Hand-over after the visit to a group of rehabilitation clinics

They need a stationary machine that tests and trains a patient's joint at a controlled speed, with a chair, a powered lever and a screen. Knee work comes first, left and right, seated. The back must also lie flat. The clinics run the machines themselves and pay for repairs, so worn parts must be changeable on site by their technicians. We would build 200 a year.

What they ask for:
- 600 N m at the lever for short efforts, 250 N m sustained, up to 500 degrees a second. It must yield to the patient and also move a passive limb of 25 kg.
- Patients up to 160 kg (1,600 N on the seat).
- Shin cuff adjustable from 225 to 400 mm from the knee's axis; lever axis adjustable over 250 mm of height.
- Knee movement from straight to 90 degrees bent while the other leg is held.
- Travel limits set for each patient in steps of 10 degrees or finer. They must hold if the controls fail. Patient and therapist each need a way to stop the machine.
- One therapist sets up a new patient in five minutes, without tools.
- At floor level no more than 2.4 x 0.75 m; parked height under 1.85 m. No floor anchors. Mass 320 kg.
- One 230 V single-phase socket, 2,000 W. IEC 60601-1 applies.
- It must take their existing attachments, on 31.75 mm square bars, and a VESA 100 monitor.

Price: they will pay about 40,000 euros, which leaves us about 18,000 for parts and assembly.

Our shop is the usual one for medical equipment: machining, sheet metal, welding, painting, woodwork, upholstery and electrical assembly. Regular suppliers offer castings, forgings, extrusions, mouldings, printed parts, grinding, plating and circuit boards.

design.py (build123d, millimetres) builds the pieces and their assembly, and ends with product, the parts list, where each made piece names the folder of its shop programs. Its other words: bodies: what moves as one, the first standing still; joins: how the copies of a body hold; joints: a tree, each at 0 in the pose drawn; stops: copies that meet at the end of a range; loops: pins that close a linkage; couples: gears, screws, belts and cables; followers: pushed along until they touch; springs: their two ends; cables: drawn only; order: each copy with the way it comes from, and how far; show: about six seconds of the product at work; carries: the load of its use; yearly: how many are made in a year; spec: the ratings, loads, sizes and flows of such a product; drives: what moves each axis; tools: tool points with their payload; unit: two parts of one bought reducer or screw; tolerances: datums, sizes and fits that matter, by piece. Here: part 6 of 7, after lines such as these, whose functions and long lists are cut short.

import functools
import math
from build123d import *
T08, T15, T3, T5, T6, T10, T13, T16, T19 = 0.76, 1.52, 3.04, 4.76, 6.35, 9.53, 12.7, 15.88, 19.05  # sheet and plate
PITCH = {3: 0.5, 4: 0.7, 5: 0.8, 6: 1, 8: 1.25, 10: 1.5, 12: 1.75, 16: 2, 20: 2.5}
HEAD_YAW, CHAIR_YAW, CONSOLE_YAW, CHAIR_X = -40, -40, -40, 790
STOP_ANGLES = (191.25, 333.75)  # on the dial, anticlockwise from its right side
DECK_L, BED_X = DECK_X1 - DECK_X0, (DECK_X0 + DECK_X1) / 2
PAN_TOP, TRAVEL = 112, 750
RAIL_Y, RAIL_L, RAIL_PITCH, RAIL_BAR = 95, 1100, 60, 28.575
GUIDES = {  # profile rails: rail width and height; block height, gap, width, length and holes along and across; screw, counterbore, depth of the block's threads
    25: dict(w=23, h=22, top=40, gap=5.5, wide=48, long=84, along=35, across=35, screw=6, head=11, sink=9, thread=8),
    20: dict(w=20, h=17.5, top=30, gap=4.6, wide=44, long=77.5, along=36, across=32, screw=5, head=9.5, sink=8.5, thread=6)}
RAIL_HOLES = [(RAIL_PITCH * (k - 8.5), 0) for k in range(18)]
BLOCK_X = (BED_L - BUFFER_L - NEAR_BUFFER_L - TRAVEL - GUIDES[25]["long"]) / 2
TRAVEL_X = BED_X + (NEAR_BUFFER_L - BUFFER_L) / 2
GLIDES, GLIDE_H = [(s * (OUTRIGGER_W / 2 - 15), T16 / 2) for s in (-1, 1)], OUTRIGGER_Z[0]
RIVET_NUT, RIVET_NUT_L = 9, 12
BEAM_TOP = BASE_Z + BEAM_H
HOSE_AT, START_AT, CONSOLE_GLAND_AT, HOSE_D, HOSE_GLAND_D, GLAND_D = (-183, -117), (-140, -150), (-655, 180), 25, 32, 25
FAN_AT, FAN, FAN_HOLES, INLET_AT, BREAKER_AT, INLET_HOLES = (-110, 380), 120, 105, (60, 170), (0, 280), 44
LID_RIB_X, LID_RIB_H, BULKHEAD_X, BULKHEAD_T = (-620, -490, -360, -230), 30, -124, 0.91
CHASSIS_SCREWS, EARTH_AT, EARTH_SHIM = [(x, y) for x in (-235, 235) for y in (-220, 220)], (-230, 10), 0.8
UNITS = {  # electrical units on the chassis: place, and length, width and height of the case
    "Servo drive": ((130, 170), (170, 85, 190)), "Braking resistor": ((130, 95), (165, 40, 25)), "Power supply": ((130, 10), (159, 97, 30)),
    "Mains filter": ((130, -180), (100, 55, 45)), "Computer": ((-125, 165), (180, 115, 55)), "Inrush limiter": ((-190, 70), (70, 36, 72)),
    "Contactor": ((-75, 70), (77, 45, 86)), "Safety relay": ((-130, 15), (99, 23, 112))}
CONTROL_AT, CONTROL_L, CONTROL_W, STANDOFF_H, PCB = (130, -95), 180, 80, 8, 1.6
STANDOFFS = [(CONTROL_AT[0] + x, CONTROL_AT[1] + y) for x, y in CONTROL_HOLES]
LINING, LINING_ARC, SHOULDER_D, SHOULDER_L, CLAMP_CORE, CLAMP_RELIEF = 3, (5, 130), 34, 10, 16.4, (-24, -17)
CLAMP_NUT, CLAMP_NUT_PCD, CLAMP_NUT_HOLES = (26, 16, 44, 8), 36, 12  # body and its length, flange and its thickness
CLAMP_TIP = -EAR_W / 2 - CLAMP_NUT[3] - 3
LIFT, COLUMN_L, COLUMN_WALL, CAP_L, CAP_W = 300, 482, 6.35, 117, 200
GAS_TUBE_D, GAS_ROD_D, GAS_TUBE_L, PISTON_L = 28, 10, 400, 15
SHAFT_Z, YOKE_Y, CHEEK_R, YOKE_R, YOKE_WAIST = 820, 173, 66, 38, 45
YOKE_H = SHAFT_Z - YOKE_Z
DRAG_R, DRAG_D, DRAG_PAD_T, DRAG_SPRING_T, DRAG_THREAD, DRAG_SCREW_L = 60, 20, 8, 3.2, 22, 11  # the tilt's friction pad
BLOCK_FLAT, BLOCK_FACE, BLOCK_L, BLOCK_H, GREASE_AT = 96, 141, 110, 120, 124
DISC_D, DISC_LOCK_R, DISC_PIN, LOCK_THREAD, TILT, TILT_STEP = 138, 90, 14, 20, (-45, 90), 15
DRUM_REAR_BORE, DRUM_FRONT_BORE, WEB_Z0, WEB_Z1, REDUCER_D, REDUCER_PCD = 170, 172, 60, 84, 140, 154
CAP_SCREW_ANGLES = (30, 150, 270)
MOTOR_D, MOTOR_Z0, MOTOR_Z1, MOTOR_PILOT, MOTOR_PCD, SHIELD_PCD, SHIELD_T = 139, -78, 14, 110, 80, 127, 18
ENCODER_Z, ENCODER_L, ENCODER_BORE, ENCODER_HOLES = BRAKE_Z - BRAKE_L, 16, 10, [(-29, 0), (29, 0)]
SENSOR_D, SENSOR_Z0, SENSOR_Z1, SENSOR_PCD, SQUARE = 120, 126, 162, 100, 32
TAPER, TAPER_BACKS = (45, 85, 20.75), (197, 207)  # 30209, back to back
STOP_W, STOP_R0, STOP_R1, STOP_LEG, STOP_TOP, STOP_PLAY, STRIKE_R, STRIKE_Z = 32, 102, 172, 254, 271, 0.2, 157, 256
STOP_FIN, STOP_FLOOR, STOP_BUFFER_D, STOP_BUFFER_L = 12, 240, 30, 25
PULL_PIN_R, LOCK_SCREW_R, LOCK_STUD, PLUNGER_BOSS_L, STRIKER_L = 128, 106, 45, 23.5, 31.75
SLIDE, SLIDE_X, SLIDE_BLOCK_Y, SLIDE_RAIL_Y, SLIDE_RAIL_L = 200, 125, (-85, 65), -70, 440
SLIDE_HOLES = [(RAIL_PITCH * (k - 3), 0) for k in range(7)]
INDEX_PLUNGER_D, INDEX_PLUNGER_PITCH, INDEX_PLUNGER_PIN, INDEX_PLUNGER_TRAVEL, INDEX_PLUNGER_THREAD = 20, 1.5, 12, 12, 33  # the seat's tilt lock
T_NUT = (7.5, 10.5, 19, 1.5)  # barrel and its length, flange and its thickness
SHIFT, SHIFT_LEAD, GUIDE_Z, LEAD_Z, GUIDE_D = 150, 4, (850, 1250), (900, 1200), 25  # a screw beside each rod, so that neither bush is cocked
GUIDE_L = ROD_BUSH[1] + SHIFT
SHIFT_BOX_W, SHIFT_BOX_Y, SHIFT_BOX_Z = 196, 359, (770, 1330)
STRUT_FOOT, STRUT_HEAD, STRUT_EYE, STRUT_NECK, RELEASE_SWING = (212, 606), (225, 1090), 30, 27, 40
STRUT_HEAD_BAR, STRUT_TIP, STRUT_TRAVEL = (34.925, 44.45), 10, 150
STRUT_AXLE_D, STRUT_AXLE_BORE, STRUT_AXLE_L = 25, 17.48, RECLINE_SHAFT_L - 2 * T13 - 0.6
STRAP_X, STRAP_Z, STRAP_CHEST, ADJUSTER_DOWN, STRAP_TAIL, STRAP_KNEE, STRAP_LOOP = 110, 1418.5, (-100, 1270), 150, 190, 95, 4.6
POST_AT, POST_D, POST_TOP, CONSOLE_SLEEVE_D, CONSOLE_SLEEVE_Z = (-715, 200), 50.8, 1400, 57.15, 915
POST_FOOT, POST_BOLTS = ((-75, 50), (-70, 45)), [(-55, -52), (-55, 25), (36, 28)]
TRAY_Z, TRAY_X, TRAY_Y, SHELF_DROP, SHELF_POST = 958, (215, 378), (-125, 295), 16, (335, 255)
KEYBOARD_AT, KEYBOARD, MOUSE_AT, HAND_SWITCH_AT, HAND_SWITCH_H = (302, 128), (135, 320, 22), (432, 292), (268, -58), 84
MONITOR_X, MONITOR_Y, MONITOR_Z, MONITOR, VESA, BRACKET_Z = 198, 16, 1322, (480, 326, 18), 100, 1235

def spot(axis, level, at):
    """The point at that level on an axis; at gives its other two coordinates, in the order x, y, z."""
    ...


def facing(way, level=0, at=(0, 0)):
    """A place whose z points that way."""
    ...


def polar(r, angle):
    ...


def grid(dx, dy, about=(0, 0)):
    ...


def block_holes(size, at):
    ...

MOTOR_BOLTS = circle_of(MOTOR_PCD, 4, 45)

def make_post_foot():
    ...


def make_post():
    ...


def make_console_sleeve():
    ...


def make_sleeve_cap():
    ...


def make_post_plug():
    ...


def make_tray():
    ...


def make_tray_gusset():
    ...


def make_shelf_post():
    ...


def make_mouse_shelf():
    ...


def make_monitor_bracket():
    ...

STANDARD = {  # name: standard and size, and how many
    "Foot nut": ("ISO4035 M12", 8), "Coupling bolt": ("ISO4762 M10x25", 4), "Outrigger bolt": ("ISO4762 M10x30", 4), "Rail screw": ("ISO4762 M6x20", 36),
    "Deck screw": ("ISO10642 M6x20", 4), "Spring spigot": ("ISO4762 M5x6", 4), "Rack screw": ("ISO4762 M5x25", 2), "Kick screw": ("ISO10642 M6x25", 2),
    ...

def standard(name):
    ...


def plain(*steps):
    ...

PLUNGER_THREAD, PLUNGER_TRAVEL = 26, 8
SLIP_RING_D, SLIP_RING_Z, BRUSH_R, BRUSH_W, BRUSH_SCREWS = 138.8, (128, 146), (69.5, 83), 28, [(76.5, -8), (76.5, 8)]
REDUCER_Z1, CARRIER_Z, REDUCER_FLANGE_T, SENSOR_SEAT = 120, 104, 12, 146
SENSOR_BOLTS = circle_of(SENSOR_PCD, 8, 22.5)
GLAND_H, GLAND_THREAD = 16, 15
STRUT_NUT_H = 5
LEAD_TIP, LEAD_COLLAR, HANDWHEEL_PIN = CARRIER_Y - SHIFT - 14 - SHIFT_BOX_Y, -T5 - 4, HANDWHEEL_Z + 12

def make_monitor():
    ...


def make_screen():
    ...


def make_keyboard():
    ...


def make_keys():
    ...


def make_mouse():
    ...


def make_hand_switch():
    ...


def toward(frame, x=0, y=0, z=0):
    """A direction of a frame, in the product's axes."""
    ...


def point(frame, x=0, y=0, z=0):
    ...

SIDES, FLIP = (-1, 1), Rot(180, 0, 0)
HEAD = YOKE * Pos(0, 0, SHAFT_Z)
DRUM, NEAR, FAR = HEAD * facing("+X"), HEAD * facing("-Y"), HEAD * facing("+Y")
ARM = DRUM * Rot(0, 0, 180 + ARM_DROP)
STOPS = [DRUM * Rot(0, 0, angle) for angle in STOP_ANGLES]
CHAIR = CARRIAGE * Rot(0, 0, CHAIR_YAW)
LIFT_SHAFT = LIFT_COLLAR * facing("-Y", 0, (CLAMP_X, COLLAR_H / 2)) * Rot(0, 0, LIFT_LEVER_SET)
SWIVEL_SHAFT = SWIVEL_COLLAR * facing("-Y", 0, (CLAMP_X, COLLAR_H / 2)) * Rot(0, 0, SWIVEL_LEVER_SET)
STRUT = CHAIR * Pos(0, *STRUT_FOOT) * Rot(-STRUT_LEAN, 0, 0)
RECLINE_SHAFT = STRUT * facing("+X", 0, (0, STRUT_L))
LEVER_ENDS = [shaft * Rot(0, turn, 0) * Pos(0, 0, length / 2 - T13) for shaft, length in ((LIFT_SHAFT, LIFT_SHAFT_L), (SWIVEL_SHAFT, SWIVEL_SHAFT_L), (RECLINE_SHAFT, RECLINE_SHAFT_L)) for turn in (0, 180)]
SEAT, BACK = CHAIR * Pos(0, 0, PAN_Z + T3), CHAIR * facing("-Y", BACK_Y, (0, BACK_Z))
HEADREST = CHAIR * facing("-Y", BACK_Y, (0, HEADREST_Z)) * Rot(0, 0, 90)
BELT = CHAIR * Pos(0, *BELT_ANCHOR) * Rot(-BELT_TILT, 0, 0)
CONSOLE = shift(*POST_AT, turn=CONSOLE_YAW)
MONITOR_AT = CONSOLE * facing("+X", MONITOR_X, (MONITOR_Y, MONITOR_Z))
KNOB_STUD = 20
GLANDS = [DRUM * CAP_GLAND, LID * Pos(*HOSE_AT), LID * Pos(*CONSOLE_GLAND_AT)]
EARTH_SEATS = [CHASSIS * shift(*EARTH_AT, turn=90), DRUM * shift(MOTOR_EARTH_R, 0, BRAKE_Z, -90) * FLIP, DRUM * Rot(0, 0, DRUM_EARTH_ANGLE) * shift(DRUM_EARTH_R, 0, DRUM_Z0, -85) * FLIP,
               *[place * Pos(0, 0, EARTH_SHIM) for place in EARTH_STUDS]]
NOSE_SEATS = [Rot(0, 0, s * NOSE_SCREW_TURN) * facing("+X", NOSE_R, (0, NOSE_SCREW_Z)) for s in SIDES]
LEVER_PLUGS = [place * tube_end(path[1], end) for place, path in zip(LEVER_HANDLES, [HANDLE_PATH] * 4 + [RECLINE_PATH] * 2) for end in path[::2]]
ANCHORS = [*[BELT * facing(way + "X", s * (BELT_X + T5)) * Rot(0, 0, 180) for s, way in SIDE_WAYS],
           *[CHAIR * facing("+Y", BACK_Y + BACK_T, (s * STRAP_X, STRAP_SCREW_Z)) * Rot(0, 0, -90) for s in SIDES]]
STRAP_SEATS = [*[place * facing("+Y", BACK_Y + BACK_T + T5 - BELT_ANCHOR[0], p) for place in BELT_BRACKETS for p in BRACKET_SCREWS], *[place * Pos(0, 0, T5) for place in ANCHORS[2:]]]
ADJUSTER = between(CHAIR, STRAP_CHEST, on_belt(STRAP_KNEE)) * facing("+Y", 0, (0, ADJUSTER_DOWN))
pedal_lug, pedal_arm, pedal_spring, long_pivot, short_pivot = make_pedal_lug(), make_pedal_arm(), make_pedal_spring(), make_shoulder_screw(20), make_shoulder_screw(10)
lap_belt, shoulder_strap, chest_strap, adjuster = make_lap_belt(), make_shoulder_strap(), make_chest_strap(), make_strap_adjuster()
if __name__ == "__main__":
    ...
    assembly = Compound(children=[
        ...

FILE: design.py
        *[place * standard("Strap screw") for place in STRAP_SEATS],  # Strap screw
        *[place * Pos(0, 0, -T5) * FLIP * standard("Anchor screw") for place in ANCHORS[:2]],  # Anchor screw
        *[place * Pos(0, 0, T5) * standard("Anchor nut") for place in ANCHORS[:2]],  # Anchor nut
        *[ADJUSTER * Pos(s * STRAP_X, 0) * adjuster for s in SIDES],  # Strap adjuster

        Pos(*POST_AT, BEAM_TOP) * make_post_foot(),  # Post foot-1
        *[Pos(*POST_AT, BEAM_TOP + T13) * Pos(*p) * standard("Post bolt") for p in POST_BOLTS],  # Post bolt
        *[Pos(*POST_AT, BEAM_TOP - T5) * Pos(*p) * FLIP * standard("Post nut") for p in POST_BOLTS],  # Post nut
        Pos(*POST_AT, BEAM_TOP + T13) * make_post(),  # Post-1
        Pos(*POST_AT, POST_TOP) * make_post_plug(),  # Post plug-1
        Pos(*POST_AT, POST_TOP) * short_pivot,  # Console pivot-1
        CONSOLE * Pos(0, 0, CONSOLE_SLEEVE_Z) * make_console_sleeve(),  # Console sleeve-1
        CONSOLE * Pos(0, 0, POST_TOP) * make_sleeve_cap(),  # Sleeve cap-1
        CONSOLE * Pos(0, 0, TRAY_Z) * make_tray(),  # Tray-1
        CONSOLE * facing("-Y", 0, (CONSOLE_SLEEVE_D / 2, TRAY_Z)) * make_tray_gusset(),  # Tray gusset-1
        CONSOLE * Pos(*SHELF_POST, TRAY_Z - SHELF_DROP) * make_shelf_post(),  # Shelf post-1
        CONSOLE * Pos(*SHELF_POST, TRAY_Z - SHELF_DROP - T3) * make_mouse_shelf(),  # Mouse shelf-1
        CONSOLE * Pos(0, 0, BRACKET_Z) * make_monitor_bracket(),  # Monitor bracket-1
        MONITOR_AT * make_monitor(),  # Monitor-1
        MONITOR_AT * make_screen(),  # Screen-1
        *[MONITOR_AT * Pos(*p, -T5) * FLIP * standard("Monitor screw") for p in grid(VESA, VESA)],  # Monitor screw
        CONSOLE * Pos(*KEYBOARD_AT, TRAY_Z + T5) * make_keyboard(),  # Keyboard-1
        CONSOLE * Pos(*KEYBOARD_AT, TRAY_Z + T5) * make_keys(),  # Keys-1
        CONSOLE * Pos(*MOUSE_AT, TRAY_Z - SHELF_DROP) * make_mouse(),  # Mouse-1
        CONSOLE * Pos(*HAND_SWITCH_AT, TRAY_Z + T5) * make_hand_switch(),  # Hand switch-1
        CONSOLE * Pos(*HAND_SWITCH_AT, TRAY_Z + T5) * plain(HAND_SWITCH_H, 26, HAND_SWITCH_H + 14),  # Hand switch button-1
    ])


# ================================================================ product
STEEL, C45, INOX, ALU, ALU_SHEET = "mild steel S235", "steel C45", "stainless steel 304", "aluminium 6061-T6", "aluminium 5052-H32"
S355, ALLOY = "structural steel S355", "alloy steel 42CrMo4"
WHITE, BLACK, DARK, GLOSS, ORANGE = "#ececee paint", "#202124 paint", "#3c3d40 paint", "#28292c paint", "#e8922a paint"
ZINC, SATIN, ANODISED, UPHOLSTERY, WEB = "zinc steel", "stainless steel", "aluminium", "#747672 plastic", "#18181a plastic"
MADE = {  # name: material, finish, and how many if more than one
    "Rail pan": (STEEL, WHITE), "Spine": (STEEL, WHITE), "Rail seat": (STEEL, WHITE, 2), "End plate": (STEEL, WHITE, 2), "Pedal lug": (STEEL, WHITE, 2),
    "Foot pad": (STEEL, WHITE, 8), "Outrigger": (ALU, WHITE), "Deck": (ALU, WHITE), "Mat": ("rubber", "#48494c rubber"), "Rail scale": (ALU_SHEET, "#55565a paint"),
    "Pedal spring": ("spring steel", "spring steel", 4), "Pedal arm": (STEEL, ORANGE, 2), "Rack": (C45, "blackened steel"), "Kick board": (ALU_SHEET, "#6b6a66 paint"),
    "Kick edge": (STEEL, ORANGE), "Carriage arm": (ALU, ANODISED, 2), "Pawl": (C45, "blackened steel"), "Carriage top": (ALU, WHITE), "Carriage spacer": (ALU, WHITE, 2),
    "Carriage skirt": (ALU, WHITE, 2), "Chair flange": (STEEL, DARK), "Chair pillar": (STEEL, DARK), "Spindle": (STEEL, DARK), "Degree band": (ALU_SHEET, ANODISED),
    "Keeper": (STEEL, ZINC), "Near beam": (STEEL, WHITE), "Far beam": (STEEL, WHITE), "Cross beam": (STEEL, WHITE), "Plinth floor": (STEEL, WHITE),
    "Plinth cheek": (STEEL, WHITE, 2), "Plinth front": (STEEL, WHITE), "Plinth top": (STEEL, WHITE), "Pedestal flange": (STEEL, DARK), "Pedestal": (STEEL, DARK),
    "Guide sleeve": (STEEL, DARK, 2), "Guide bush": ("acetal (POM)", "white plastic", 2), "Clamp collar": (STEEL, "blackened steel", 2), "Lift clamp screw": (C45, "blackened steel"),
    "Lever link": (STEEL, ORANGE, 6), "Lever handle": (STEEL, ORANGE, 4), "Chassis": (ALU_SHEET, "aluminium"), "Control board": ("FR4", "green plastic"),
    "Near side": (STEEL, GLOSS), "Far side": (STEEL, GLOSS), "Nose": (STEEL, GLOSS), "Switch recess": ("PA12", "black plastic"), "Lid": ("ABS V0", "#28292c plastic"),
    "Swivel scale": (ALU, "#55565a paint"), "Door": (STEEL, GLOSS), "Lift column": (STEEL, "chrome"), "Column cap": (STEEL, "chrome"), "Yoke": (S355, WHITE),
    "Trunnion": (C45, WHITE, 2), "Tilt lock screw": (ALLOY, "blackened steel"), "Drum": (ALU, WHITE), "Trunnion block": (ALU, WHITE, 2), "Lock disc": (C45, ZINC),
    "Rear cap": ("PA12", WHITE), "Amplifier board": ("FR4", "green plastic"), "Motor case": (ALU, ANODISED), "Rotor shaft": (C45, "blackened steel"), "End shield": (ALU, ANODISED),
    "Bearing housing": (ALU, ANODISED), "Output shaft": (ALLOY, "blackened steel"), "Dial": (ALU, "#d9dadc paint"), "Range stop": (ALLOY, "nickel", 2),
    "Stop plate": (INOX, SATIN, 2), "Stop pin": (ALLOY, "nickel", 2), "Arm hub": (S355, "nickel"), "Arm socket": (S355, "nickel"), "Striker": (S355, "nickel"),
    "Plunger boss": (S355, "nickel"), "Lock boss": (S355, "nickel"), "Knee bar": (S355, "nickel"), "Knee stub": (S355, "nickel"), "Cross bar": (ALLOY, "nickel"), "Shin lug": (STEEL, "#77787f paint"),
    "Shin plate": (STEEL, "#77787f paint"), "Shin pad": ("foam", WEB), "Cuff": ("fabric", WEB), "Swivel plate": (STEEL, DARK), "Swivel clamp screw": (C45, "blackened steel"),
    "Latch post": (STEEL, DARK), "Slide latch": (STEEL, ORANGE), "Latch spring": ("spring steel", "spring steel"), "Seat channel": (S355, DARK), "Notch strip": (STEEL, DARK),
    "Strut lug": (STEEL, DARK, 2), "Tilt lug": (STEEL, DARK), "Side handle": (STEEL, DARK, 2), "Back stop": (STEEL, DARK, 2), "Hinge rod": (C45, ZINC), "Seat rail": (STEEL, DARK, 2),
    "Seat front tube": (STEEL, DARK), "Seat pan": (S355, DARK), "Tilt sector": (STEEL, DARK), "Socket": (STEEL, DARK, 4), "Knob boss": (STEEL, DARK, 6),
    "Strap loop": (S355, DARK, 3), "Seat board": ("plywood", "plywood"), "Seat foam": ("foam", "#d8cf9f plastic"), "Seat cover": ("fabric", UPHOLSTERY),
    "Thigh strap": ("fabric", WEB), "Restraint post": (STEEL, DARK), "Restraint arm": (STEEL, DARK), "Restraint sleeve": (STEEL, DARK), "Drop tube": (INOX, SATIN),
    "Roller axle": (INOX, SATIN), "Comfort pad": ("foam", "#a9aaae plastic"), "Back bar": (STEEL, DARK, 2), "Cross tube": (STEEL, DARK, 2), "Grab rail": (STEEL, DARK, 2),
    "Guide plate": (STEEL, DARK), "Shift box": (STEEL, DARK), "Shift box side": (STEEL, DARK, 2), "Lead bearing": ("phosphor bronze", "bronze", 2), "Recline shaft": (ALLOY, ZINC),
    "Back plate": (ALU, DARK), "Nut carrier": (STEEL, ZINC, 2), "Back board": ("plywood", "plywood"), "Back foam": ("foam", "#d8cf9f plastic"),
    "Back cover": ("fabric", UPHOLSTERY), "Headrest board": ("plywood", "plywood"), "Headrest foam": ("foam", "#d8cf9f plastic"), "Headrest cover": ("fabric", UPHOLSTERY),
    "Lap belt": ("fabric", WEB, 2), "Shoulder strap": ("fabric", WEB, 2), "Post foot": (STEEL, BLACK), "Post": (STEEL, BLACK), "Post plug": (STEEL, BLACK), "Console sleeve": (STEEL, BLACK),
    "Sleeve cap": (STEEL, BLACK), "Tray": (STEEL, "#8b8d93 paint"), "Shelf post": (STEEL, BLACK), "Mouse shelf": (S355, BLACK), "Monitor bracket": (STEEL, BLACK),
    "Tray gusset": (STEEL, BLACK), "Rack stop": (STEEL, WHITE, 2), "Lid rib": (STEEL, GLOSS, len(LID_RIB_X)), "Hatch": ("ABS V0", "#28292c plastic"), "Twist post": (S355, WHITE), "Twist finger": (STEEL, WHITE),
    "Twist strip": (STEEL, "chrome"), "Strut beam": (S355, DARK), "Strut cheek": (STEEL, DARK, 2), "Belt guard": (ALU_SHEET, DARK), "Guide ring": (ALU, ANODISED, 2),
    "Button plate": (ALU_SHEET, "#d8322c paint"), "Shaft boss": (STEEL, DARK, 2), "Strut head": (STEEL, ZINC, 2), "Belt bracket": (S355, DARK, 2), "Chest strap": ("fabric", WEB, 2),
    "Clamp nut": ("phosphor bronze", "bronze", 2), "Strut axle": (S355, "blackened steel"), "Recline handle": (STEEL, ORANGE, 2), "Return lug": (STEEL, DARK, 2),
    "Return spring": ("spring steel", "spring steel", 2), "Stop barrel": (ALU, ANODISED, 2), "Stop spring": ("spring steel", "spring steel", 2), "Restraint link": (STEEL, DARK),
    "Bulkhead": (STEEL, GLOSS), "Nose tab": (STEEL, WHITE, 2), "Shin collar": (STEEL, "#77787f paint"), "Cuff clip": (ALU_SHEET, ANODISED, 2)}
FOLDERS = {"Chair flange": "foot_flange", "Pedestal flange": "foot_flange"}


def threads(d, start, end, at=((0, 0),), male=False, pitch=None, axis="Z"):
    return [{"male": male, "d": d, "pitch": pitch or PITCH[d], "from": list(spot(axis, start, p)), "to": list(spot(axis, end, p))} for p in at]


def bought(name, material, finish, grams, count=1, tapped_=None):
    return {"bought": name, "material": material, "finish": finish, "grams": grams, **({"threads": tapped_} if tapped_ else {})}, count


def block_threads(size):
    return threads(GUIDES[size]["screw"], GUIDES[size]["top"], GUIDES[size]["top"] - GUIDES[size]["thread"], block_holes(size, [(0, 0)]))


HARD, GROUND, PLASTIC, RUBBER = "bearing steel 100Cr6", "ground steel", "black plastic", "black rubber"
FLOOR_GUIDE, SLIDE_GUIDE = "profile rail 25, 1100 long, with two carriages, 26.5 kN", "profile rail 20, 440 long, with two carriages, 17.8 kN"
MOTOR, BRAKE = "frameless servo motor 115 x 50, 230 V 2.5 kW, 8.2 N m, with thermistor", "servo motor brake, spring-closed, 20 N m, 24 V 25 W, with encoder seat"
REDUCER, ENCODER = "planetary reducer 40:1, size 140, flange output, 750 N m, 2000 N m in an emergency stop", "hollow-shaft absolute encoder 17 bit, 5 V, 48 x 16"
LIMITER, SLIP_RING = "friction torque limiter 40 x 28, bore 22, set to 20 N m", "separate slip ring, bore 120, four gold tracks for strain gauges, 5 V"
THRUST_BEARING, TAPER_BEARING = "axial ball bearing, bore 40, outside 60, 13 high (51108)", "tapered roller bearing, bore 45, outside 85, 20.75 wide (30209)"
GAS_SPRING, STRUT_UNIT = "gas spring 10/28, stroke 300, 730 N rising to 845 N, threaded ends", "lockable gas spring 10/28, stroke 150, 476 from eye to rod end, 900 N, rigid lock 10 kN, rod M10x1, release travel 2.5"
PLUNGER, BUCKLE = "index plunger M16x1.5, pin 8, travel 8, no rest position", "push-button belt buckle for 50 mm webbing, adjustable at both sides"
LARGE_PLUNGER = "index plunger M20x1.5, pin 12, travel 12, no rest position"
DISPLAY, KEYS, HAND_SWITCH = "monitor 21.5 inch, 12 V 20 W, VESA 100", "compact USB keyboard 5 V", "hand-held stop switch 24 V, 2 NC, coiled lead"
BOUGHT = {
    "Levelling foot": bought("levelling foot M12 x 50, steel base 50, 450 kg", ZINC, ZINC, 150, 8, threads(12, 0, 50, male=True)),
    "Floor rail": bought(FLOOR_GUIDE, HARD, GROUND, 3530, 2), "Floor rail block": bought(FLOOR_GUIDE, HARD, GROUND, 510, 4, block_threads(25)),
    "Slide rail": bought(SLIDE_GUIDE, HARD, GROUND, 970, 2), "Slide block": bought(SLIDE_GUIDE, HARD, GROUND, 300, 4, block_threads(20)),
    "Near buffer": bought("rubber buffer 15 x 40 with steel stud M4", "rubber", RUBBER, 11, 2, threads(4, 0, -10, male=True)),
    "Far buffer": bought("rubber buffer 15 x 10 with steel stud M4", "rubber", RUBBER, 5, 2, threads(4, 0, -10, male=True)),
    "Stop buffer": bought("polyurethane buffer 30 x 25, 90 Shore A, with steel stud M8", "TPU", RUBBER, 34, 2, threads(8, 0, -10, male=True)),
    "Pedal pivot": bought("hex socket shoulder screw 10 x 20, M8, ISO 7379, 12.9", "alloy steel 12.9", "blackened steel", 27, 2, threads(8, 0, -13, male=True)),
    "Latch pivot": bought("shoulder screw 10 x 10, M8, ISO 7379, 12.9", "alloy steel 12.9", "blackened steel", 20, 1, threads(8, 0, -13, male=True)),
    "Console pivot": bought("shoulder screw 10 x 10, M8, ISO 7379, 12.9", "alloy steel 12.9", "blackened steel", 20, 1, threads(8, 0, -13, male=True)),
    "Strut pivot": bought("shoulder screw 10 x 40, M8, ISO 7379, 12.9", "alloy steel 12.9", "blackened steel", 39, 2, threads(8, 0, -13, male=True)),
    "Thrust bearing race": bought(THRUST_BEARING, HARD, GROUND, 76), "Thrust bearing washer": bought(THRUST_BEARING, HARD, GROUND, 44),
    "Lever pin": bought("slotted spring pin ISO 8752 6 x 30", "spring steel", "spring steel", 4, 6),
    "Release pin": bought("grooved spring anchor pin DIN 1469 6 x 60", C45, ZINC, 13, 2),
    "Handwheel pin": bought("slotted spring pin ISO 8752 4 x 24", "spring steel", "spring steel", 1.5),
    "Pulley pin": bought("slotted spring pin ISO 8752 4 x 24", "spring steel", "spring steel", 1.5, 2),
    "Tilt stop": bought("grooved pin ISO 8741 10 x 30", C45, ZINC, 18), "Tommy bar": bought("centre-grooved pin ISO 8742 8 x 80", C45, ZINC, 31),
    "Stop guide": bought("grooved pin ISO 8741 5 x 16", C45, ZINC, 2.4, 4), "Latch stop": bought("grooved pin ISO 8741 6 x 20", C45, ZINC, 4.4),
    "Disc dowel": bought("hardened dowel pin ISO 8734 12 x 24", HARD, GROUND, 21, 2), "Collar dowel": bought("hardened dowel pin ISO 8734 8 x 70", HARD, GROUND, 28, 4),
    "Glide": bought("levelling glide M8 x 30 with locking patch, base 30, 400 kg", ZINC, PLASTIC, 28, 2, threads(8, 8, GLIDE_H + 16, male=True)),
    "Rivet nut": bought("blind rivet nut M6, flush head, for hole 9", STEEL, ZINC, 3, 4, threads(6, 0, -RIVET_NUT_L)),
    "Spring stud": bought("plain weld stud ISO 13918 8 x 10", STEEL, WHITE, 4, 4),
    "Earth stud": bought("weld stud ISO 13918 M5 x 10", STEEL, "copper", 1.5, 3, threads(5, EARTH_SHIM, 10, male=True)),
    "Sheet nut": bought("hexagon weld nut DIN 929 M4", STEEL, DARK, 1.5, 20, threads(4, 0, 3.5)),
    "Clamp lining": bought("rigid moulded brake lining, radius 57, 44 wide, ground to 3 thick, friction 0.4, 10 MPa", "phenolic laminate", "#5a4632 plastic", 33, 4),
    "Opening spring": bought("four disc springs DIN 2093 B 40 x 20.4 x 1.5, in series, free height 10.6, 2100 N", "spring steel", "spring steel", 44, 2),
    "Guide tape": bought("graphite-filled phenolic fabric guide strip 12 x 2, ground to thickness", "phenolic laminate", "#3f7f78 plastic", 12, 2),
    "Needle bearing": bought("axial needle bearing AXK 2035 with two washers AS 2035, 16 kN, 59 kN static", HARD, GROUND, 15, 2),
    "Preload washer": bought("wave spring washer for bearing 52, free height 3.5", "spring steel", "spring steel", 2),
    "Gas spring tube": bought(GAS_SPRING, STEEL, BLACK, 490, 1, threads(10, 0, -12, male=True)),
    "Gas spring rod": bought(GAS_SPRING, C45, "chrome", 290, 1, threads(8, COLUMN_L, COLUMN_L + T13 + 10, male=True)),
    "Servo drive": bought("servo drive 230 V 3 kW, 14 A, 36 A peak, with quick stop, safe torque off and thermistor input", ALU, DARK, 2600),
    "Braking resistor": bought("braking resistor 30 ohm 200 W in aluminium case", ALU, ANODISED, 420),
    "Power supply": bought("enclosed power supply 230 V to 24 V 150 W", ALU, ANODISED, 480),
    "Mains filter": bought("mains filter 250 V 16 A, medical", STEEL, ZINC, 350), "Computer": bought("fanless computer 230 V 40 W", ALU, BLACK, 1300),
    "Breaker": bought("mains switch with thermal circuit breaker, rocker, 2-pole 250 V 10 A", "PA6", PLASTIC, 45),
    "Inrush limiter": bought("inrush current limiter 230 V 16 A, 23 A peak, with bypass relay", "PA6", "grey plastic", 150), "Contactor": bought("contactor 25 A, coil 24 V", "PA6", "grey plastic", 480),
    "Safety relay": bought("two-channel safety relay 24 V, with instant contacts and contacts delayed 0.1 s", "PA6", "yellow plastic", 190),
    "Transformer": bought("toroidal isolation transformer 230 V to 230 V 2 kVA, with thermal cut-out", "copper", BLACK, 15500),
    "Standoff": bought("hexagon standoff M3 x 8, male and female", "brass", "brass", 1.6, len(STANDOFFS), threads(3, 0, -6, male=True) + threads(3, STANDOFF_H, STANDOFF_H - 6)),
    "Power switch": bought("lit latching push switch 16 mm, 24 V", "PC", "#25d37a plastic", 18, 1, threads(16, 0, -14, male=True, pitch=1)),
    "Start button": bought("push button 16 mm, 24 V, 1 NO", "PC", "white plastic", 20, 1, threads(16, 0, -14, male=True, pitch=1)),
    "Button nut": bought("panel nut M16x1", "brass", "nickel", 5, 3, threads(16, 0, -4, pitch=1)),
    "Hose gland": bought("cable gland M32x1.5 for 25 mm conduit", "PA6", PLASTIC, 36, 2, threads(HOSE_GLAND_D, 0, -GLAND_THREAD, male=True, pitch=1.5)),
    "Console gland": bought("cable gland M25x1.5 with three-hole insert", "PA6", PLASTIC, 24, 1, threads(GLAND_D, 0, -GLAND_THREAD, male=True, pitch=1.5)),
    "Gland nut": bought("gland lock nut M32x1.5", "PA6", PLASTIC, 4, 2, threads(HOSE_GLAND_D, 0, -4, pitch=1.5)),
    "Console gland nut": bought("gland lock nut M25x1.5", "PA6", PLASTIC, 3, 1, threads(GLAND_D, 0, -4, pitch=1.5)),
    "Fan": bought("fan 120 x 25, 24 V 4 W, metal frame", ALU, BLACK, 220, 1, threads(4, 0, 10, grid(FAN_HOLES, FAN_HOLES))),
    "Mains inlet": bought("mains inlet IEC C20, 250 V 16 A", "PA6", PLASTIC, 28),
    "Trunnion bush": bought("flanged plain bush 30 x 34 x 26, flange 42, bronze, with grease holes and ring grooves", "phosphor bronze", "bronze", 55, 2),
    "Balance spring": bought("flat spiral spring 12 x 4.2, 1250 long, 12 N m a radian, 45 N m at most", "spring steel", WHITE, 510),
    "Drag pad": bought("steel-backed brake pad 20 x 8, friction 0.4", "phenolic laminate", "#5a4632 plastic", 10),
    "Drag spring": bought("three disc springs DIN 2093 20 x 10.2 x 0.9, in series, free height 4.35, 1000 N", "spring steel", "spring steel", 5),
    "Drag screw": bought("threaded plug M22x1.5 x 11 with hexagon socket and locking patch", STEEL, ZINC, 26, 1, threads(DRAG_THREAD, 0, DRAG_SCREW_L, male=True, pitch=1.5)),
    "Grease cup": bought("grease cup DIN 3411 size 1, M8", STEEL, "chrome", 18, 2, threads(8, 0, -8, male=True)),
    "Stop button": bought("emergency stop button M16, 18 deep, 24 V, 2 NC, with four-core lead and plug", "PA6", "#d8322c plastic", 30, 1, threads(16, 0, -12, male=True, pitch=1)),
    "Stator": bought(MOTOR, "laminated silicon steel", "copper", 1750), "Rotor": bought(MOTOR, "steel ring with neodymium magnets", "nickel", 730),
    "Key": bought("parallel key DIN 6885 A 6 x 6 x 20", C45, "steel", 5, 2),
    "Motor bearing outer": ({"bought": "BEARING 6205"}, 2), "Motor bearing inner": ({"bought": "BEARING 6205"}, 2),
    "Brake": bought(BRAKE, STEEL, ZINC, 1360, 1, threads(3, ENCODER_Z, ENCODER_Z + 7, ENCODER_HOLES)), "Brake disc": bought(BRAKE, STEEL, BLACK, 144),
    "Encoder": bought(ENCODER, ALU, BLACK, 70), "Encoder hub": bought(ENCODER, INOX, SATIN, 15),
    "Reducer": bought(REDUCER, ALLOY, DARK, 9800, 1, threads(8, MOTOR_Z1, MOTOR_Z1 + 20, MOTOR_BOLTS) + threads(4, WEB_Z1 + REDUCER_FLANGE_T, WEB_Z1 + 4, BRUSH_SCREWS)),
    "Limiter hub": bought(LIMITER, C45, "steel", 105), "Limiter sleeve": bought(LIMITER, C45, "steel", 100),
    "Slip ring": bought(SLIP_RING, "PBT-GF30", "brass", 150), "Brush block": bought(SLIP_RING, "PBT-GF30", PLASTIC, 35),
    "Reducer input": bought(REDUCER, ALLOY, "steel", 350),
    "Reducer output": bought(REDUCER, ALLOY, "steel", 1850, 1, threads(10, SENSOR_Z0, SENSOR_Z0 - 19, SENSOR_BOLTS)),
    "Torque sensor": bought("strain-gauge torque flange 1000 N m, limit 2000 N m, 2 mV/V, 5 V, square drive 32", ALLOY, "steel", 2100),
    "Magnet ring": bought("absolute magnetic encoder ring 80 x 68", INOX, BLACK, 90), "Read head": bought("absolute encoder read head 18 bit, SPI, 5 V", ALU, BLACK, 20),
    "Output bearing cup": bought(TAPER_BEARING, HARD, GROUND, 158, 2), "Output bearing cone": bought(TAPER_BEARING, HARD, GROUND, 322, 2),
    "Shaft seal": bought("rotary shaft seal 90 x 110 x 12, type AS, nbr", "rubber NBR", RUBBER, 55),
    "Bearing nut": bought("self-locking slotted nut KM9, M45x1.5", C45, "steel", 120, 1, threads(TAPER[0], 0, -10, pitch=1.5)),
    "Stop knob": bought("star knob 40, M8x40 stud, DIN 6336", ZINC, PLASTIC, 38, 2, threads(8, 0, -40, male=True)),
    "Pull knob": bought("cylindrical knob 25 x 18, M5x10 stud", ZINC, PLASTIC, 12, 2, threads(5, 0, -10, male=True)),
    "Knob": bought("star knob 40, M8x20 stud, DIN 6336", ZINC, PLASTIC, 30, 6, threads(8, 0, -KNOB_STUD, male=True)),
    "Index plunger": bought(PLUNGER, ZINC, ZINC, 35, 1, threads(16, 0, -PLUNGER_THREAD, male=True, pitch=1.5)), "Index pin": bought(PLUNGER, C45, PLASTIC, 35),
    "Seat index plunger": bought(LARGE_PLUNGER, ZINC, ZINC, 66, 1, threads(INDEX_PLUNGER_D, -1, -INDEX_PLUNGER_THREAD, male=True, pitch=INDEX_PLUNGER_PITCH)),
    "Seat index pin": bought(LARGE_PLUNGER, C45, PLASTIC, 66),
    "Sector stop": bought("grooved pin ISO 8741 8 x 20", C45, ZINC, 8), "Thumb pin": bought("grooved pin ISO 8741 6 x 32", C45, ZINC, 7),
    "Lock screw": bought("knurled grip screw M10 x 45", ZINC, "#e8922a plastic", 50, 1, threads(10, 0, -LOCK_STUD, male=True)),
    "Wave washer": bought("wave spring washer 26 x 34, free height 2.6", "spring steel", "spring steel", 2),
    "Lid washer": bought("thick washer DIN 7349 4.3 x 12 x 1.6", ZINC, "blackened steel", 1.2, 4), "Lid spacer": bought("self-adhesive EPDM sponge washer 4.3 x 12 x 4", "foam", RUBBER, 0.1, 4),
    "Shin washer": bought("large washer ISO 7094 M10", INOX, SATIN, 19), "Hinge washer": bought("large washer ISO 7093 M8", ZINC, ZINC, 6, 2),
    "Latch grip": bought("cylindrical handle 20 x 50, M8 stud", ZINC, PLASTIC, 30, 1, threads(8, 0, -9, male=True)),
    "Latch anchor": bought("grooved spring anchor pin DIN 1469 5 x 22", STEEL, ZINC, 3), "Post anchor": bought("grooved spring anchor pin DIN 1469 5 x 32", STEEL, ZINC, 5),
    "Tee nut": bought("tee nut M6 x 12, four prongs, steel", STEEL, ZINC, 4, 12, threads(6, T_NUT[3], -T_NUT[1])),
    "Roller": bought("upholstery foam roller 96 x 170, bore 24.5", "foam", "#232326 plastic", 160), "Tube plug": bought("ribbed tube end plug 38.1 x 25.4", "TPE", PLASTIC, 5, 2),
    "Lever plug": bought("ribbed round tube end plug 22.2", "TPE", PLASTIC, 2, 12), "Handle plug": bought("ribbed round tube end plug 22.2", "TPE", PLASTIC, 2, 2),
    "Square plug": bought("ribbed tube end plug 31.75 square", "TPE", PLASTIC, 5, 6), "Beam plug": bought("ribbed tube end plug 38.1 square", "TPE", PLASTIC, 7, 2),
    "Axle plug": bought("ribbed round tube end plug 25.4", "TPE", PLASTIC, 3), "Weld nut": bought("hexagon weld nut DIN 929 M6", STEEL, DARK, 3, 4, threads(6, 0, 5)),
    "Earth lug": bought("ring terminal M5 for 2.5 mm2", "copper", "tin", 2, 6), "Earth washer": bought("serrated lock washer DIN 6798 A 5.3", "spring steel", ZINC, 0.3, 8),
    "Earth bar": bought("brass earth terminal bar 10 x 10, 12 ways for 6 mm2, 63 A", "brass", "brass", 100),
    "Rod bush": bought("flanged plain bush for a 25 shaft, polymer-lined, 40 x 59, flange 62", ALU, ANODISED, 170, 2),
    "Guide rod": bought("hardened linear shaft 25 h6 x 209, ends tapped M12 and M10", HARD, "chrome", 780, 2, threads(12, 0, 25) + threads(10, GUIDE_L, GUIDE_L - 25)),
    "Lead screw": bought("trapezoidal lead screw Tr16x4 with journal 12", C45, "steel", 290, 1, threads(16, LEAD_TIP, LEAD_COLLAR, male=True, pitch=SHIFT_LEAD)),
    "Upper screw": bought("trapezoidal lead screw Tr16x4 with short journal 12", C45, "steel", 270, 1, threads(16, LEAD_TIP, LEAD_COLLAR, male=True, pitch=SHIFT_LEAD)),
    "Pulley": bought("timing pulley HTD 5M, 20 teeth, for a belt of 9, bore 12", ALU, ANODISED, 35, 2), "Timing belt": bought("timing belt HTD 700-5M-9", "rubber CR", RUBBER, 24),
    "Lead nut": bought("bronze flange nut Tr16x4", "phosphor bronze", "bronze", 190, 2, threads(16, -10, T16, pitch=SHIFT_LEAD)),
    "Handwheel": bought("disc handwheel 125 with handle, bore 12", "PA6-GF30", PLASTIC, 280),
    "Strut tube": bought(STRUT_UNIT, STEEL, BLACK, 400, 2), "Valve pin": bought(STRUT_UNIT, C45, "steel", 3, 2),
    "Strut rod": bought(STRUT_UNIT, C45, "chrome", 160, 2, threads(GAS_ROD_D, -STRUT_TIP, -STRUT_NECK - STRUT_NUT_H - 2, male=True, pitch=1)),
    "Strut nut": bought("thin nut ISO 8675 M10x1", STEEL, ZINC, 5, 2, threads(GAS_ROD_D, 0, -STRUT_NUT_H, pitch=1)),
    "Seat bush": bought("oil-filled bronze bush 3/4 x 7/8 x 1 1/4", "sintered bronze", "bronze", 22, 2),
    "Back bush": bought("oil-filled bronze bush 3/4 x 7/8 x 1", "sintered bronze", "bronze", 18, 2),
    "Shaft bush": bought("oil-filled bronze bush 5/8 x 3/4 x 1/2", "sintered bronze", "bronze", 7, 2),
    "Axle bush": bought("oil-filled bronze bush 25 x 28 x 20", "sintered bronze", "bronze", 17, 2),
    "Anchor plate": bought("anchor plate for 50 mm webbing, hardened, 10 kN", ALLOY, ZINC, 65, 4),
    "Buckle": bought(BUCKLE, STEEL, PLASTIC, 150), "Buckle button": bought(BUCKLE, "ABS", "#d8322c plastic", 5),
    "Strap adjuster": bought("three-bar ladder lock for 50 mm webbing", STEEL, "chrome", 35, 2),
    "Monitor": bought(DISPLAY, "ABS", PLASTIC, 2100, 1, threads(4, 0, 10, grid(VESA, VESA))), "Screen": bought(DISPLAY, "glass", "#f6f8fc plastic", 600),
    "Keyboard": bought(KEYS, "ABS", PLASTIC, 330), "Keys": bought(KEYS, "ABS", "#d5d6da plastic", 90), "Mouse": bought("USB mouse 5 V", "ABS", PLASTIC, 85),
    "Hand switch": bought(HAND_SWITCH, "ABS", PLASTIC, 60), "Hand switch button": bought(HAND_SWITCH, "ABS", "#d8322c plastic", 6)}
CLAMP_THREAD = threads(20, CLAMP_TIP, CLAMP_RELIEF[0], male=True)
PLANNED_THREADS = {
    "Clamp nut": threads(20, -CLAMP_NUT[3], CLAMP_NUT[1]), "Lift clamp screw": CLAMP_THREAD, "Swivel clamp screw": CLAMP_THREAD,
    "Strut head": threads(GAS_ROD_D, -STRUT_NECK, -STRUT_AXLE_D / 2, pitch=1),
    "Yoke": threads(LOCK_THREAD, YOKE_Y - T19, YOKE_Y, [(0, YOKE_H - DISC_LOCK_R)], axis="Y"), "Tilt lock screw": threads(LOCK_THREAD, BLOCK_FACE + T10, YOKE_Y + 4, male=True)}
COUNTS = {**{name: row[2] if len(row) > 2 else 1 for name, row in MADE.items()}, **{name: row[1] for name, row in {**STANDARD, **BOUGHT}.items()}}


def every(names):
    """The copies that a list names: "Foot pad" is all of them, "Foot pad-5..8" a run, "Foot pad-2" one."""
    found = []
    for name in names.split(", "):
        piece, _, numbers = name.partition("-")
        first, _, last = (numbers or f"1..{COUNTS[piece]}").partition("..")
        found += [f"{piece}-{k}" for k in range(int(first), int(last or first) + 1)]
    return found


def joined(how, first, others):
    """Each of the first copies with each of the others."""
    return [[a, b, how] for a in every(first) for b in every(others)]


def paired(how, first, second):
    return [[a, b, how] for a, b in zip(every(first), every(second))]


def put(names, way=None, travel=0, **more):
    return {"put": [names] if names[0] == "@" else every(names), **({"from": list(way), "travel": travel} if way else {}), **more}


def group(name, steps, way=None, travel=0, **more):
    return [{"group": name, "steps": steps}, put("@" + name, way, travel, **more)]


def minus(way):
    return [-v for v in way]


def both(name, way, travel, count=None):
    """Copies on two sides: the first half comes against that way, the second half along it."""
    half = (count or COUNTS[name]) // 2
    return [put(f"{name}-1..{half}", minus(way), travel), put(f"{name}-{half + 1}..{2 * half}", way, travel)]

def joint(name, kind, on, moves, frame, at, axis, limits=None, **more):
    return {"name": name, "type": kind, "on": on, "moves": moves, "at": point(frame, *at), "axis": toward(frame, *axis), **({"range": limits} if limits else {}), **more}


def stop_at(name, at, names):
    return {"joint": name, "at": at, "between": every(names)}


def levers(first, handles):
    """A shaft's two levers, each welded aside and then pinned on."""
    steps = []
    for k, handle in enumerate(every(handles), first):
        out, plugs = toward(LEVER_ENDS[k - 1], z=1), [put(f"Lever plug-{n}", toward(LEVER_PLUGS[n - 1], z=1), 20) for n in (2 * k - 1, 2 * k)]
        steps += [*group(f"lever {k}", [put(f"Lever link-{k}"), put(handle, out, 40), *plugs], out, 30), put(f"Lever pin-{k}", toward(LEVER_ENDS[k - 1], x=1 if k == first else -1), 35)]
    return steps


def collar_on(k, way, shaft):
    """A collar with its nut, its linings, its opening spring and the guide ring beyond it."""
    pair, out = f"{2 * k - 1}..{2 * k}", toward(shaft, z=-1)
    return [put(f"Collar dowel-{pair}", way, 20), *group(f"collar {k}", [put(f"Clamp collar-{k}"), put(f"Clamp nut-{k}", out, 30), put(f"Clamp nut screw-{pair}", out, 20)], way, 65),
            put(f"Clamp lining-{pair}", way, 50), put(f"Opening spring-{k}", way, 50), *group(f"guide ring {k}", [put(f"Guide ring-{k}"), put(f"Guide tape-{k}", way, 20)], way, 20)]


def earthed(k):
    up = toward(EARTH_SEATS[k - 1], z=1)
    return [put(f"Earth washer-{k}", up, 20), put(f"Earth lug-{k}", up, 20), put(f"Earth screw-{k}" if k <= COUNTS["Earth screw"] else f"Earth nut-{k - COUNTS['Earth screw']}", up, 20)]


def cushion(name, frame, nuts):
    up = toward(frame, z=1)
    return [put(f"{name} board"), put(f"Tee nut-{nuts}", up, 20), put(f"{name} foam", up, 30), put(f"{name} cover", up, 120)]


def covered(name, holes, blocks, size):
    """A guide's rail screws that its carriages hide, and the others."""
    hidden = [any(abs(x - b) < (GUIDES[size]["long"] + GUIDES[size]["head"]) / 2 for b in blocks) for x in holes] * 2
    return [", ".join(f"{name}-{k + 1}" for k, h in enumerate(hidden) if h == wanted) for wanted in (True, False)]


X, Y, Z, ORIGIN = (1, 0, 0), (0, 1, 0), (0, 0, 1), (0, 0, 0)
UP, DOWN = Z, minus(Z)
FRONT, REAR, ACROSS = toward(DRUM, z=1), toward(DRUM, z=-1), toward(HEAD, y=1)
LEFT, RIGHT, AHEAD, BEHIND = toward(CHAIR, x=1), toward(CHAIR, x=-1), toward(CHAIR, y=-1), toward(CHAIR, y=1)
RAIL_HIDDEN, RAIL_OPEN = covered("Rail screw", [BED_X + x for x, _ in RAIL_HOLES], (CHAIR_X - BLOCK_X, CHAIR_X + BLOCK_X), 25)
SLIDE_HIDDEN, SLIDE_OPEN = covered("Slide rail screw", [SLIDE_RAIL_Y + y for y, _ in SLIDE_HOLES], SLIDE_BLOCK_Y, 20)
TRAVEL_RANGE = [TRAVEL_X - TRAVEL / 2 - CHAIR_X, TRAVEL_X + TRAVEL / 2 - CHAIR_X]
STOP_HALF, STRIKER_HALF = (math.degrees(math.atan2(w, STRIKE_R - STOP_BUFFER_D / 2)) for w in (STOP_FIN / 2 + STOP_BUFFER_L, T19 / 2))
STOP_BACK = math.degrees(math.atan2(STOP_W / 2, STOP_R0))
STOP_GAP = STOP_ANGLES[1] - STOP_ANGLES[0]

ORDER = [
    put("Rail pan"), put("Spine, Rail seat, Pedal lug, Rack stop, Spring stud, Foot pad-1..4", UP, 120), *both("End plate", X, 30), put("Rivet nut", UP, 20),
    *group("cabinet base", [
        put("Near beam"), put("Cross beam", Y, 30), put("Far beam", Y, 30), put("Foot pad-5..6", minus(X), 130), put("Foot pad-7..8", X, 100), put("Plinth floor", X, 60),
        put("Plinth cheek", UP, 110), put("Plinth front", X, 30), put("Plinth top", UP, 30), put("Twist post, Earth stud-3, Nose tab", UP, 100), put("Twist finger", UP, 30)], minus(X), 30),
    put("Coupling bolt", X, 30), put("Outrigger", X, 30), put("Outrigger bolt", X, 30), put("Glide", DOWN, 25), put("Foot nut", DOWN, 10), put("Levelling foot", DOWN, 55),
    put("Floor rail-1, Floor rail block-1..2", UP, 80), put("Floor rail-2, Floor rail block-3..4", UP, 80), put(RAIL_OPEN, UP, 60),
    put(RAIL_HIDDEN, UP, 60, aside={name: [-2 * RAIL_PITCH, 0, 0] for name in every("Floor rail block")}),
    put("Near buffer", X, 15), put("Far buffer", minus(X), 15), put("Pedal spring", UP, 70), put("Pedal arm", minus(Y), 80),
    put("Pedal pivot", minus(X), 40), *group("rack", [put("Rack"), put("Spring spigot", DOWN, 15)], UP, 60), put("Rack screw", UP, 50), put("Kick board", UP, 40), put("Kick edge", UP, 20), put("Kick screw", UP, 30),
    *group("near arm", [put("Carriage arm-1"), put("Pawl", DOWN, 20), put("Pawl screw", UP, 25)], UP, 40), put("Carriage arm-2", UP, 40), put("Block screw", UP, 30),
    put("Deck", UP, 30), put("Deck screw", UP, 20), put("Mat", UP, 20), put("Rail scale", minus(Y), 20),
    *group("carriage", [put("Carriage top"), put("Carriage spacer, Carriage skirt", DOWN, 60)], UP, 80), put("Carriage screw", DOWN, 30),
    *group("chair column", [put("Chair pillar"), put("Chair flange", DOWN, 20), put("Degree band", UP, 190), put("Spindle", UP, 20)], UP, 30), put("Chair bolt", UP, 30),
    put("Thrust bearing race, Thrust bearing washer", UP, 40),
    *group("swivel", [
        put("Swivel plate"), put("Guide sleeve-2", DOWN, 20), put("Latch post", LEFT, 20), put("Guide bush-2", DOWN, 80), *collar_on(2, DOWN, SWIVEL_SHAFT),
        put("Swivel collar screw", DOWN, 75), *group("swivel screw", [put("Swivel clamp screw"), put("Needle bearing-2", RIGHT, 135)], LEFT, 135), *levers(3, "Lever handle-3..4"), put("Latch stop, Post anchor", LEFT, 40)], UP, 220),
    put("Keeper", UP, 20), put("Keeper screw", UP, 25),
    *group("seat slide", [
        put("Seat channel"), put("Notch strip, Strut beam, Tilt lug", DOWN, 30), put("Strut lug, Strut cheek", DOWN, 30), *both("Side handle", LEFT, 30),
        *both("Back stop", LEFT, 30), put("Handle plug", AHEAD, 20), *both("Beam plug", LEFT, 20), put("Slide rail-1, Slide block-1..2", DOWN, 40),
        put("Slide rail-2, Slide block-3..4", DOWN, 40), put(SLIDE_OPEN + ", Slide stop", DOWN, 40), put("Slide stop nut", UP, 15),
        put(SLIDE_HIDDEN, DOWN, 40, aside={name: toward(CHAIR, y=-RAIL_PITCH) for name in every("Slide block")}), put("Seat index plunger, Seat index pin", RIGHT, 40)], UP, 100),
    put("Slide block screw-1..8", path=[[0, 0, -30], toward(CHAIR, x=-200)]), put("Slide block screw-9..16", path=[[0, 0, -30], toward(CHAIR, x=200)]),
    *group("latch", [put("Slide latch"), put("Latch anchor, Latch grip", LEFT, 30)], LEFT, 60), put("Latch pivot", LEFT, 40), put("Latch spring", LEFT, 40),
    *group("seat", [
        put("Seat pan"), put("Seat front tube, Tilt sector, Socket-2..3", DOWN, 30), put("Seat rail", DOWN, 40), put("Socket-1", AHEAD, 60), put("Strap loop-1", UP, 40),
        put("Strap loop-2", RIGHT, 30), put("Strap loop-3", LEFT, 30), put("Knob boss-1", LEFT, 20), put("Knob boss-2", RIGHT, 30), put("Knob boss-3", LEFT, 30), *both("Seat bush", LEFT, 40),
        *group("seat cushion", cushion("Seat", SEAT, "1..4"), UP, 70), put("Seat screw", DOWN, 20)], UP, 200, aside={"Seat index pin-1": toward(CHAIR, x=-INDEX_PLUNGER_TRAVEL)}),
    put("Sector stop", LEFT, 25),
    *group("backrest", [
        put("Cross tube-1"), *both("Back bar", LEFT, 20), put("Cross tube-2", BEHIND, 50), put("Guide plate", AHEAD, 20), *both("Grab rail", LEFT, 20),
        put("Shift box side, Return lug", BEHIND, 20), *both("Shaft boss", LEFT, 30), *group("shift box", [put("Shift box"), put("Weld nut", AHEAD, 20)], BEHIND, 200),
        *both("Axle bush", LEFT, 30), *both("Back bush", LEFT, 35), put("Tube plug", UP, 20), put("Rod bush", AHEAD, 70), put("Rod bush screw", AHEAD, 20),
        *group("strut axle", [put("Strut axle"), *both("Shaft bush", LEFT, 20)], LEFT, 280), *both("Strut head", LEFT, 45), put("Recline shaft", LEFT, 320),
        put("Release pin", toward(RECLINE_SHAFT, *polar(-1, -RELEASE_SWING / 2)), 40), put("Return spring", AHEAD, 60), *levers(5, "Recline handle"),
        *group("back plate", [
            put("Back plate"), put("Guide rod", BEHIND, 20), put("Guide screw", AHEAD, 25), *group("back cushion", cushion("Back", BACK, "5..8"), AHEAD, 70),
            *group("headrest", cushion("Headrest", HEADREST, "9..12"), AHEAD, 110), put("Cushion screw", BEHIND, 25),
            *[step for k, out in ((1, RIGHT), (2, LEFT)) for step in group(f"belt anchor {k}", [
                put(f"Belt bracket-{k}"), put(f"Anchor screw-{k}", minus(out), 25), put(f"Anchor plate-{k}", out, 25), put(f"Anchor nut-{k}", out, 20)], out, 80)],
            put("Anchor plate-3..4", BEHIND, 20), put("Strap screw", BEHIND, 20)], AHEAD, 230),
        *[step for k in (2, 1) for step in group(f"carrier {k}", [put(f"Nut carrier-{k}"), put(f"Lead nut-{k}", AHEAD, 30), put(f"Lead nut screw-{4 * k - 3}..{4 * k}", AHEAD, 25)],
                                                 path=[toward(CHAIR, x=50), [0, 0, SHIFT_BOX_Z[0] - LEAD_Z[k - 1] - 90]])], put("Carrier screw", BEHIND, 45),
        put("Lead screw, Upper screw", BEHIND, 210), put("Lead bearing", BEHIND, 75), put("Lead bearing screw", BEHIND, 30),
        *group("belt drive", [put("Pulley"), put("Timing belt", in_place="wound")], BEHIND, 60), put("Pulley pin", RIGHT, 30), put("Belt guard", BEHIND, 70), put("Guard screw", BEHIND, 15),
        put("Handwheel", BEHIND, 40), put("Handwheel pin", RIGHT, 30)], UP, 180),
    put("Hinge rod", LEFT, 480), *both("Hinge washer", LEFT, 20), *both("Hinge screw", LEFT, 20),
    *[step for k in (1, 2) for step in group(f"strut {k}", [put(f"Strut tube-{k}, Strut rod-{k}, Valve pin-{k}"), put(f"Strut nut-{k}", toward(STRUT, z=1), 30)],
                                             path=[toward(STRUT, z=-STRUT_NECK), toward(STRUT, y=220)])], *both("Strut pivot", LEFT, 60),
    put("Buckle, Buckle button", toward(BELT, y=-1), 50), put("Lap belt", in_place="threaded"),
    put("Strap adjuster", AHEAD, 50), put("Shoulder strap", in_place="threaded"), put("Chest strap", in_place="threaded"), put("Thigh strap", in_place="threaded"),
    *group("restraint", [
        put("Restraint post"), put("Socket-4", LEFT, 20), put("Knob boss-4", DOWN, 20), put("Square plug-2", DOWN, 20), put("Square plug-3", UP, 20),
        *group("restraint arm", [put("Restraint arm"), put("Restraint link", AHEAD, 20), put("Restraint sleeve", AHEAD, 20), put("Knob boss-5", AHEAD, 20), put("Square plug-6", BEHIND, 20)], AHEAD, 130),
        *group("roller", [put("Drop tube"), put("Roller axle", LEFT, 20), put("Square plug-4", DOWN, 20), put("Square plug-5", UP, 20), put("Roller", LEFT, 200), put("Axle plug", LEFT, 20),
                          put("Comfort pad", BEHIND, 80)], DOWN, 90), put("Knob-4", DOWN, 25), put("Knob-5", AHEAD, 25)], DOWN, 170),
    put("Knob-1", LEFT, 25), put("Knob-2", RIGHT, 25), put("Knob-3", LEFT, 25),

    *group("pedestal", [put("Pedestal"), put("Pedestal flange", DOWN, 20), put("Guide sleeve-1", UP, 20), put("Guide bush-1", UP, 80)], UP, 350), put("Pedestal bolt", UP, 30),
    *collar_on(1, UP, LIFT_SHAFT), put("Lift collar screw", UP, 75), put("Gas spring tube, Gas spring rod", UP, 450),
    *group("electrics", [
        put("Chassis"), put(", ".join(UNITS) + ", Transformer, Standoff", UP, 30), *earthed(1), put("Earth bar", UP, 20), put("Earth washer-7..8", UP, 20), put("Earth bar screw", UP, 20),
        put("Unit screw", UP, 20), put("Control board", UP, 20), put("Board screw", UP, 20)], UP, 40),
    put("Chassis screw", UP, 20), *group("post", [put("Post foot"), put("Post", UP, 20), put("Post plug", UP, 20)], UP, 20), put("Post bolt", UP, 30),
    *[put(f"Post nut-{k}", path=[[0, 0, -15], out]) for k, out in enumerate(([60, 0, 0], [-60, 0, 0], [0, -60, 0]), 1)], *earthed(6),
    *group("cabinet", [
        put("Nose"), put("Near side", minus(Y), 20), put("Far side", Y, 20), put("Lid rib", UP, 40), put("Bulkhead", UP, 440), put("Sheet nut-1..2", Y, 15), put("Sheet nut-3..4, Sheet nut-11..16", minus(Y), 15),
        put("Sheet nut-5..10, Earth stud-2", X, 15), *earthed(5), put("Switch recess", Y, 20), put("Power switch", minus(Y), 60), put("Button nut-1", Y, 35)], UP, 400),
    *both("Side screw", Y, 15), *[put(f"Nose screw-{k}", toward(place, z=1), 15) for k, place in enumerate(NOSE_SEATS, 1)], *both("Lid spacer", Y, 15), put("Hatch", Y, 20), put("Hatch screw", Y, 15),
    *group("lift screw", [put("Lift clamp screw"), put("Needle bearing-1", Y, 230)], minus(Y), 340), *levers(1, "Lever handle-1..2"),
    *group("lid", [put("Lid"), put("Swivel scale, Start button, Hose gland-2, Console gland", UP, 35), put("Button nut-2, Gland nut-2, Console gland nut", DOWN, 35)], UP, 950),
    *both("Lid washer", Y, 15), *both("Lid screw", Y, 20),
    *group("door", [put("Door"), put("Sheet nut-17..20, Earth stud-1", X, 15), *earthed(4), put("Fan", X, 20), put("Mains inlet, Breaker", minus(X), 55), put("Fan screw, Inlet screw", minus(X), 15)], minus(X), 40), put("Door screw", minus(X), 15),
    *group("column", [put("Lift column"), put("Twist strip", DOWN, 350), put("Column cap", UP, 20)], UP, 520), put("Gas spring nut", UP, 20), put("Yoke", UP, 20), put("Yoke bolt", UP, 35),
    *group("head", [
        put("Drum"), *both("Trunnion block", ACROSS, 40), *both("Saddle bolt", ACROSS, 70), *both("Trunnion bush", ACROSS, 30), put("Grease cup", FRONT, 15),
        put("Balance pin", minus(ACROSS), 20), put("Balance spring", minus(ACROSS), 20), put("Disc dowel", ACROSS, 20), put("Lock disc", ACROSS, 20), put("Disc screw", ACROSS, 25),
        *group("drive", [
            put("Reducer, Reducer input, Reducer output"), put("Limiter hub, Limiter sleeve", REAR, 40), put("Motor case", REAR, 20), put("Motor bolt", REAR, 110), put("Stator", REAR, 80),
            *group("rotor", [
                put("Rotor shaft"), put("Rotor", REAR, 150), put("Motor bearing outer-1, Motor bearing inner-1", REAR, 85),
                put("Motor bearing outer-2, Motor bearing inner-2", FRONT, 55), put("Key", toward(DRUM, x=1), 15)], REAR, 130),
            put("Preload washer", REAR, 70), put("End shield", REAR, 85), put("Shield screw", REAR, 35), *earthed(2), put("Brake, Brake disc", REAR, 65), put("Brake screw", REAR, 55),
            put("Encoder, Encoder hub", REAR, 25), put("Encoder screw", REAR, 20)], FRONT, 380),
        put("Reducer bolt", FRONT, 150), put("Sensor dowel", FRONT, 100), put("Torque sensor", FRONT, 100), put("Sensor bolt", FRONT, 110), put("Magnet ring", FRONT, 60),
        put("Slip ring, Brush block", FRONT, 120), put("Brush screw", FRONT, 125),
        *group("spindle", [
            put("Bearing housing"), put("Output bearing cup-2, Output bearing cone-2", FRONT, 50), put("Shaft seal", FRONT, 20),
            *group("output shaft", [put("Output shaft"), put("Hub dowel", FRONT, 20)], FRONT, 125),
            put("Output bearing cup-1, Output bearing cone-1", REAR, 70), put("Bearing nut", REAR, 50), put("Read head", REAR, 20), put("Read head screw", REAR, 20)], FRONT, 90),
        put("Dial dowel", FRONT, 45), put("Dial", FRONT, 45), put("Dial screw", FRONT, 50),
        *group("stop button", [put("Button plate"), put("Stop button", UP, 25), put("Button nut-3", DOWN, 20)], UP, 35), put("Button screw", UP, 30), *earthed(3),
        *group("rear cap", [
            put("Rear cap"), put("Amplifier board", FRONT, 100), put("Amplifier screw", FRONT, 100), put("Hose gland-1", toward(GLANDS[0], z=1), 20),
            put("Gland nut-1", toward(GLANDS[0], z=-1), 15)], REAR, 100),
        *[put(f"Cap screw-{k + 1}", toward(DRUM, *polar(1, angle)), 15) for k, angle in enumerate(CAP_SCREW_ANGLES)]], UP, 220),
    *both("Trunnion", ACROSS, 60), *both("Trunnion screw", ACROSS, 30), put("Tilt stop", ACROSS, 40), *[put(f"Drag {name}", ACROSS, 30) for name in ("pad", "spring", "screw")],
    *group("tilt lock", [put("Tilt lock screw"), put("Tommy bar", FRONT, 60)], ACROSS, 40),
    *[step for k, stop in enumerate(STOPS, 1) for step in (
        *group(f"stop {k}", [put(f"Range stop-{k}"), put(f"Stop guide-{2 * k - 1}..{2 * k}", FRONT, 20), put(f"Stop buffer-{k}", toward(stop, y=3 - 2 * k), 20)], FRONT, 50),
        put(f"Stop plate-{k}", toward(stop, x=1), 40), put(f"Stop screw-{2 * k - 1}..{2 * k}", REAR, 20), put(f"Stop knob-{k}", toward(stop, x=1), 40),
        *group(f"plunger {k}", [put(f"Stop pin-{k}"), put(f"Stop spring-{k}", REAR, 70), put(f"Stop barrel-{k}", REAR, 70), put(f"Pull knob-{k}", REAR, 15)],
               path=[toward(stop, z=-45), toward(stop, y=200 * SIDES[k - 1])]),
        put(f"Barrel screw-{2 * k - 1}..{2 * k}", path=[toward(stop, z=-12), toward(stop, x=60)]))],
    *group("input arm", [
        put("Arm socket"), put("Arm hub, Striker", REAR, 20), put("Plunger boss", toward(ARM, y=-1), 20), put("Lock boss", FRONT, 20)], FRONT, 30), put("Hub screw", FRONT, 60),
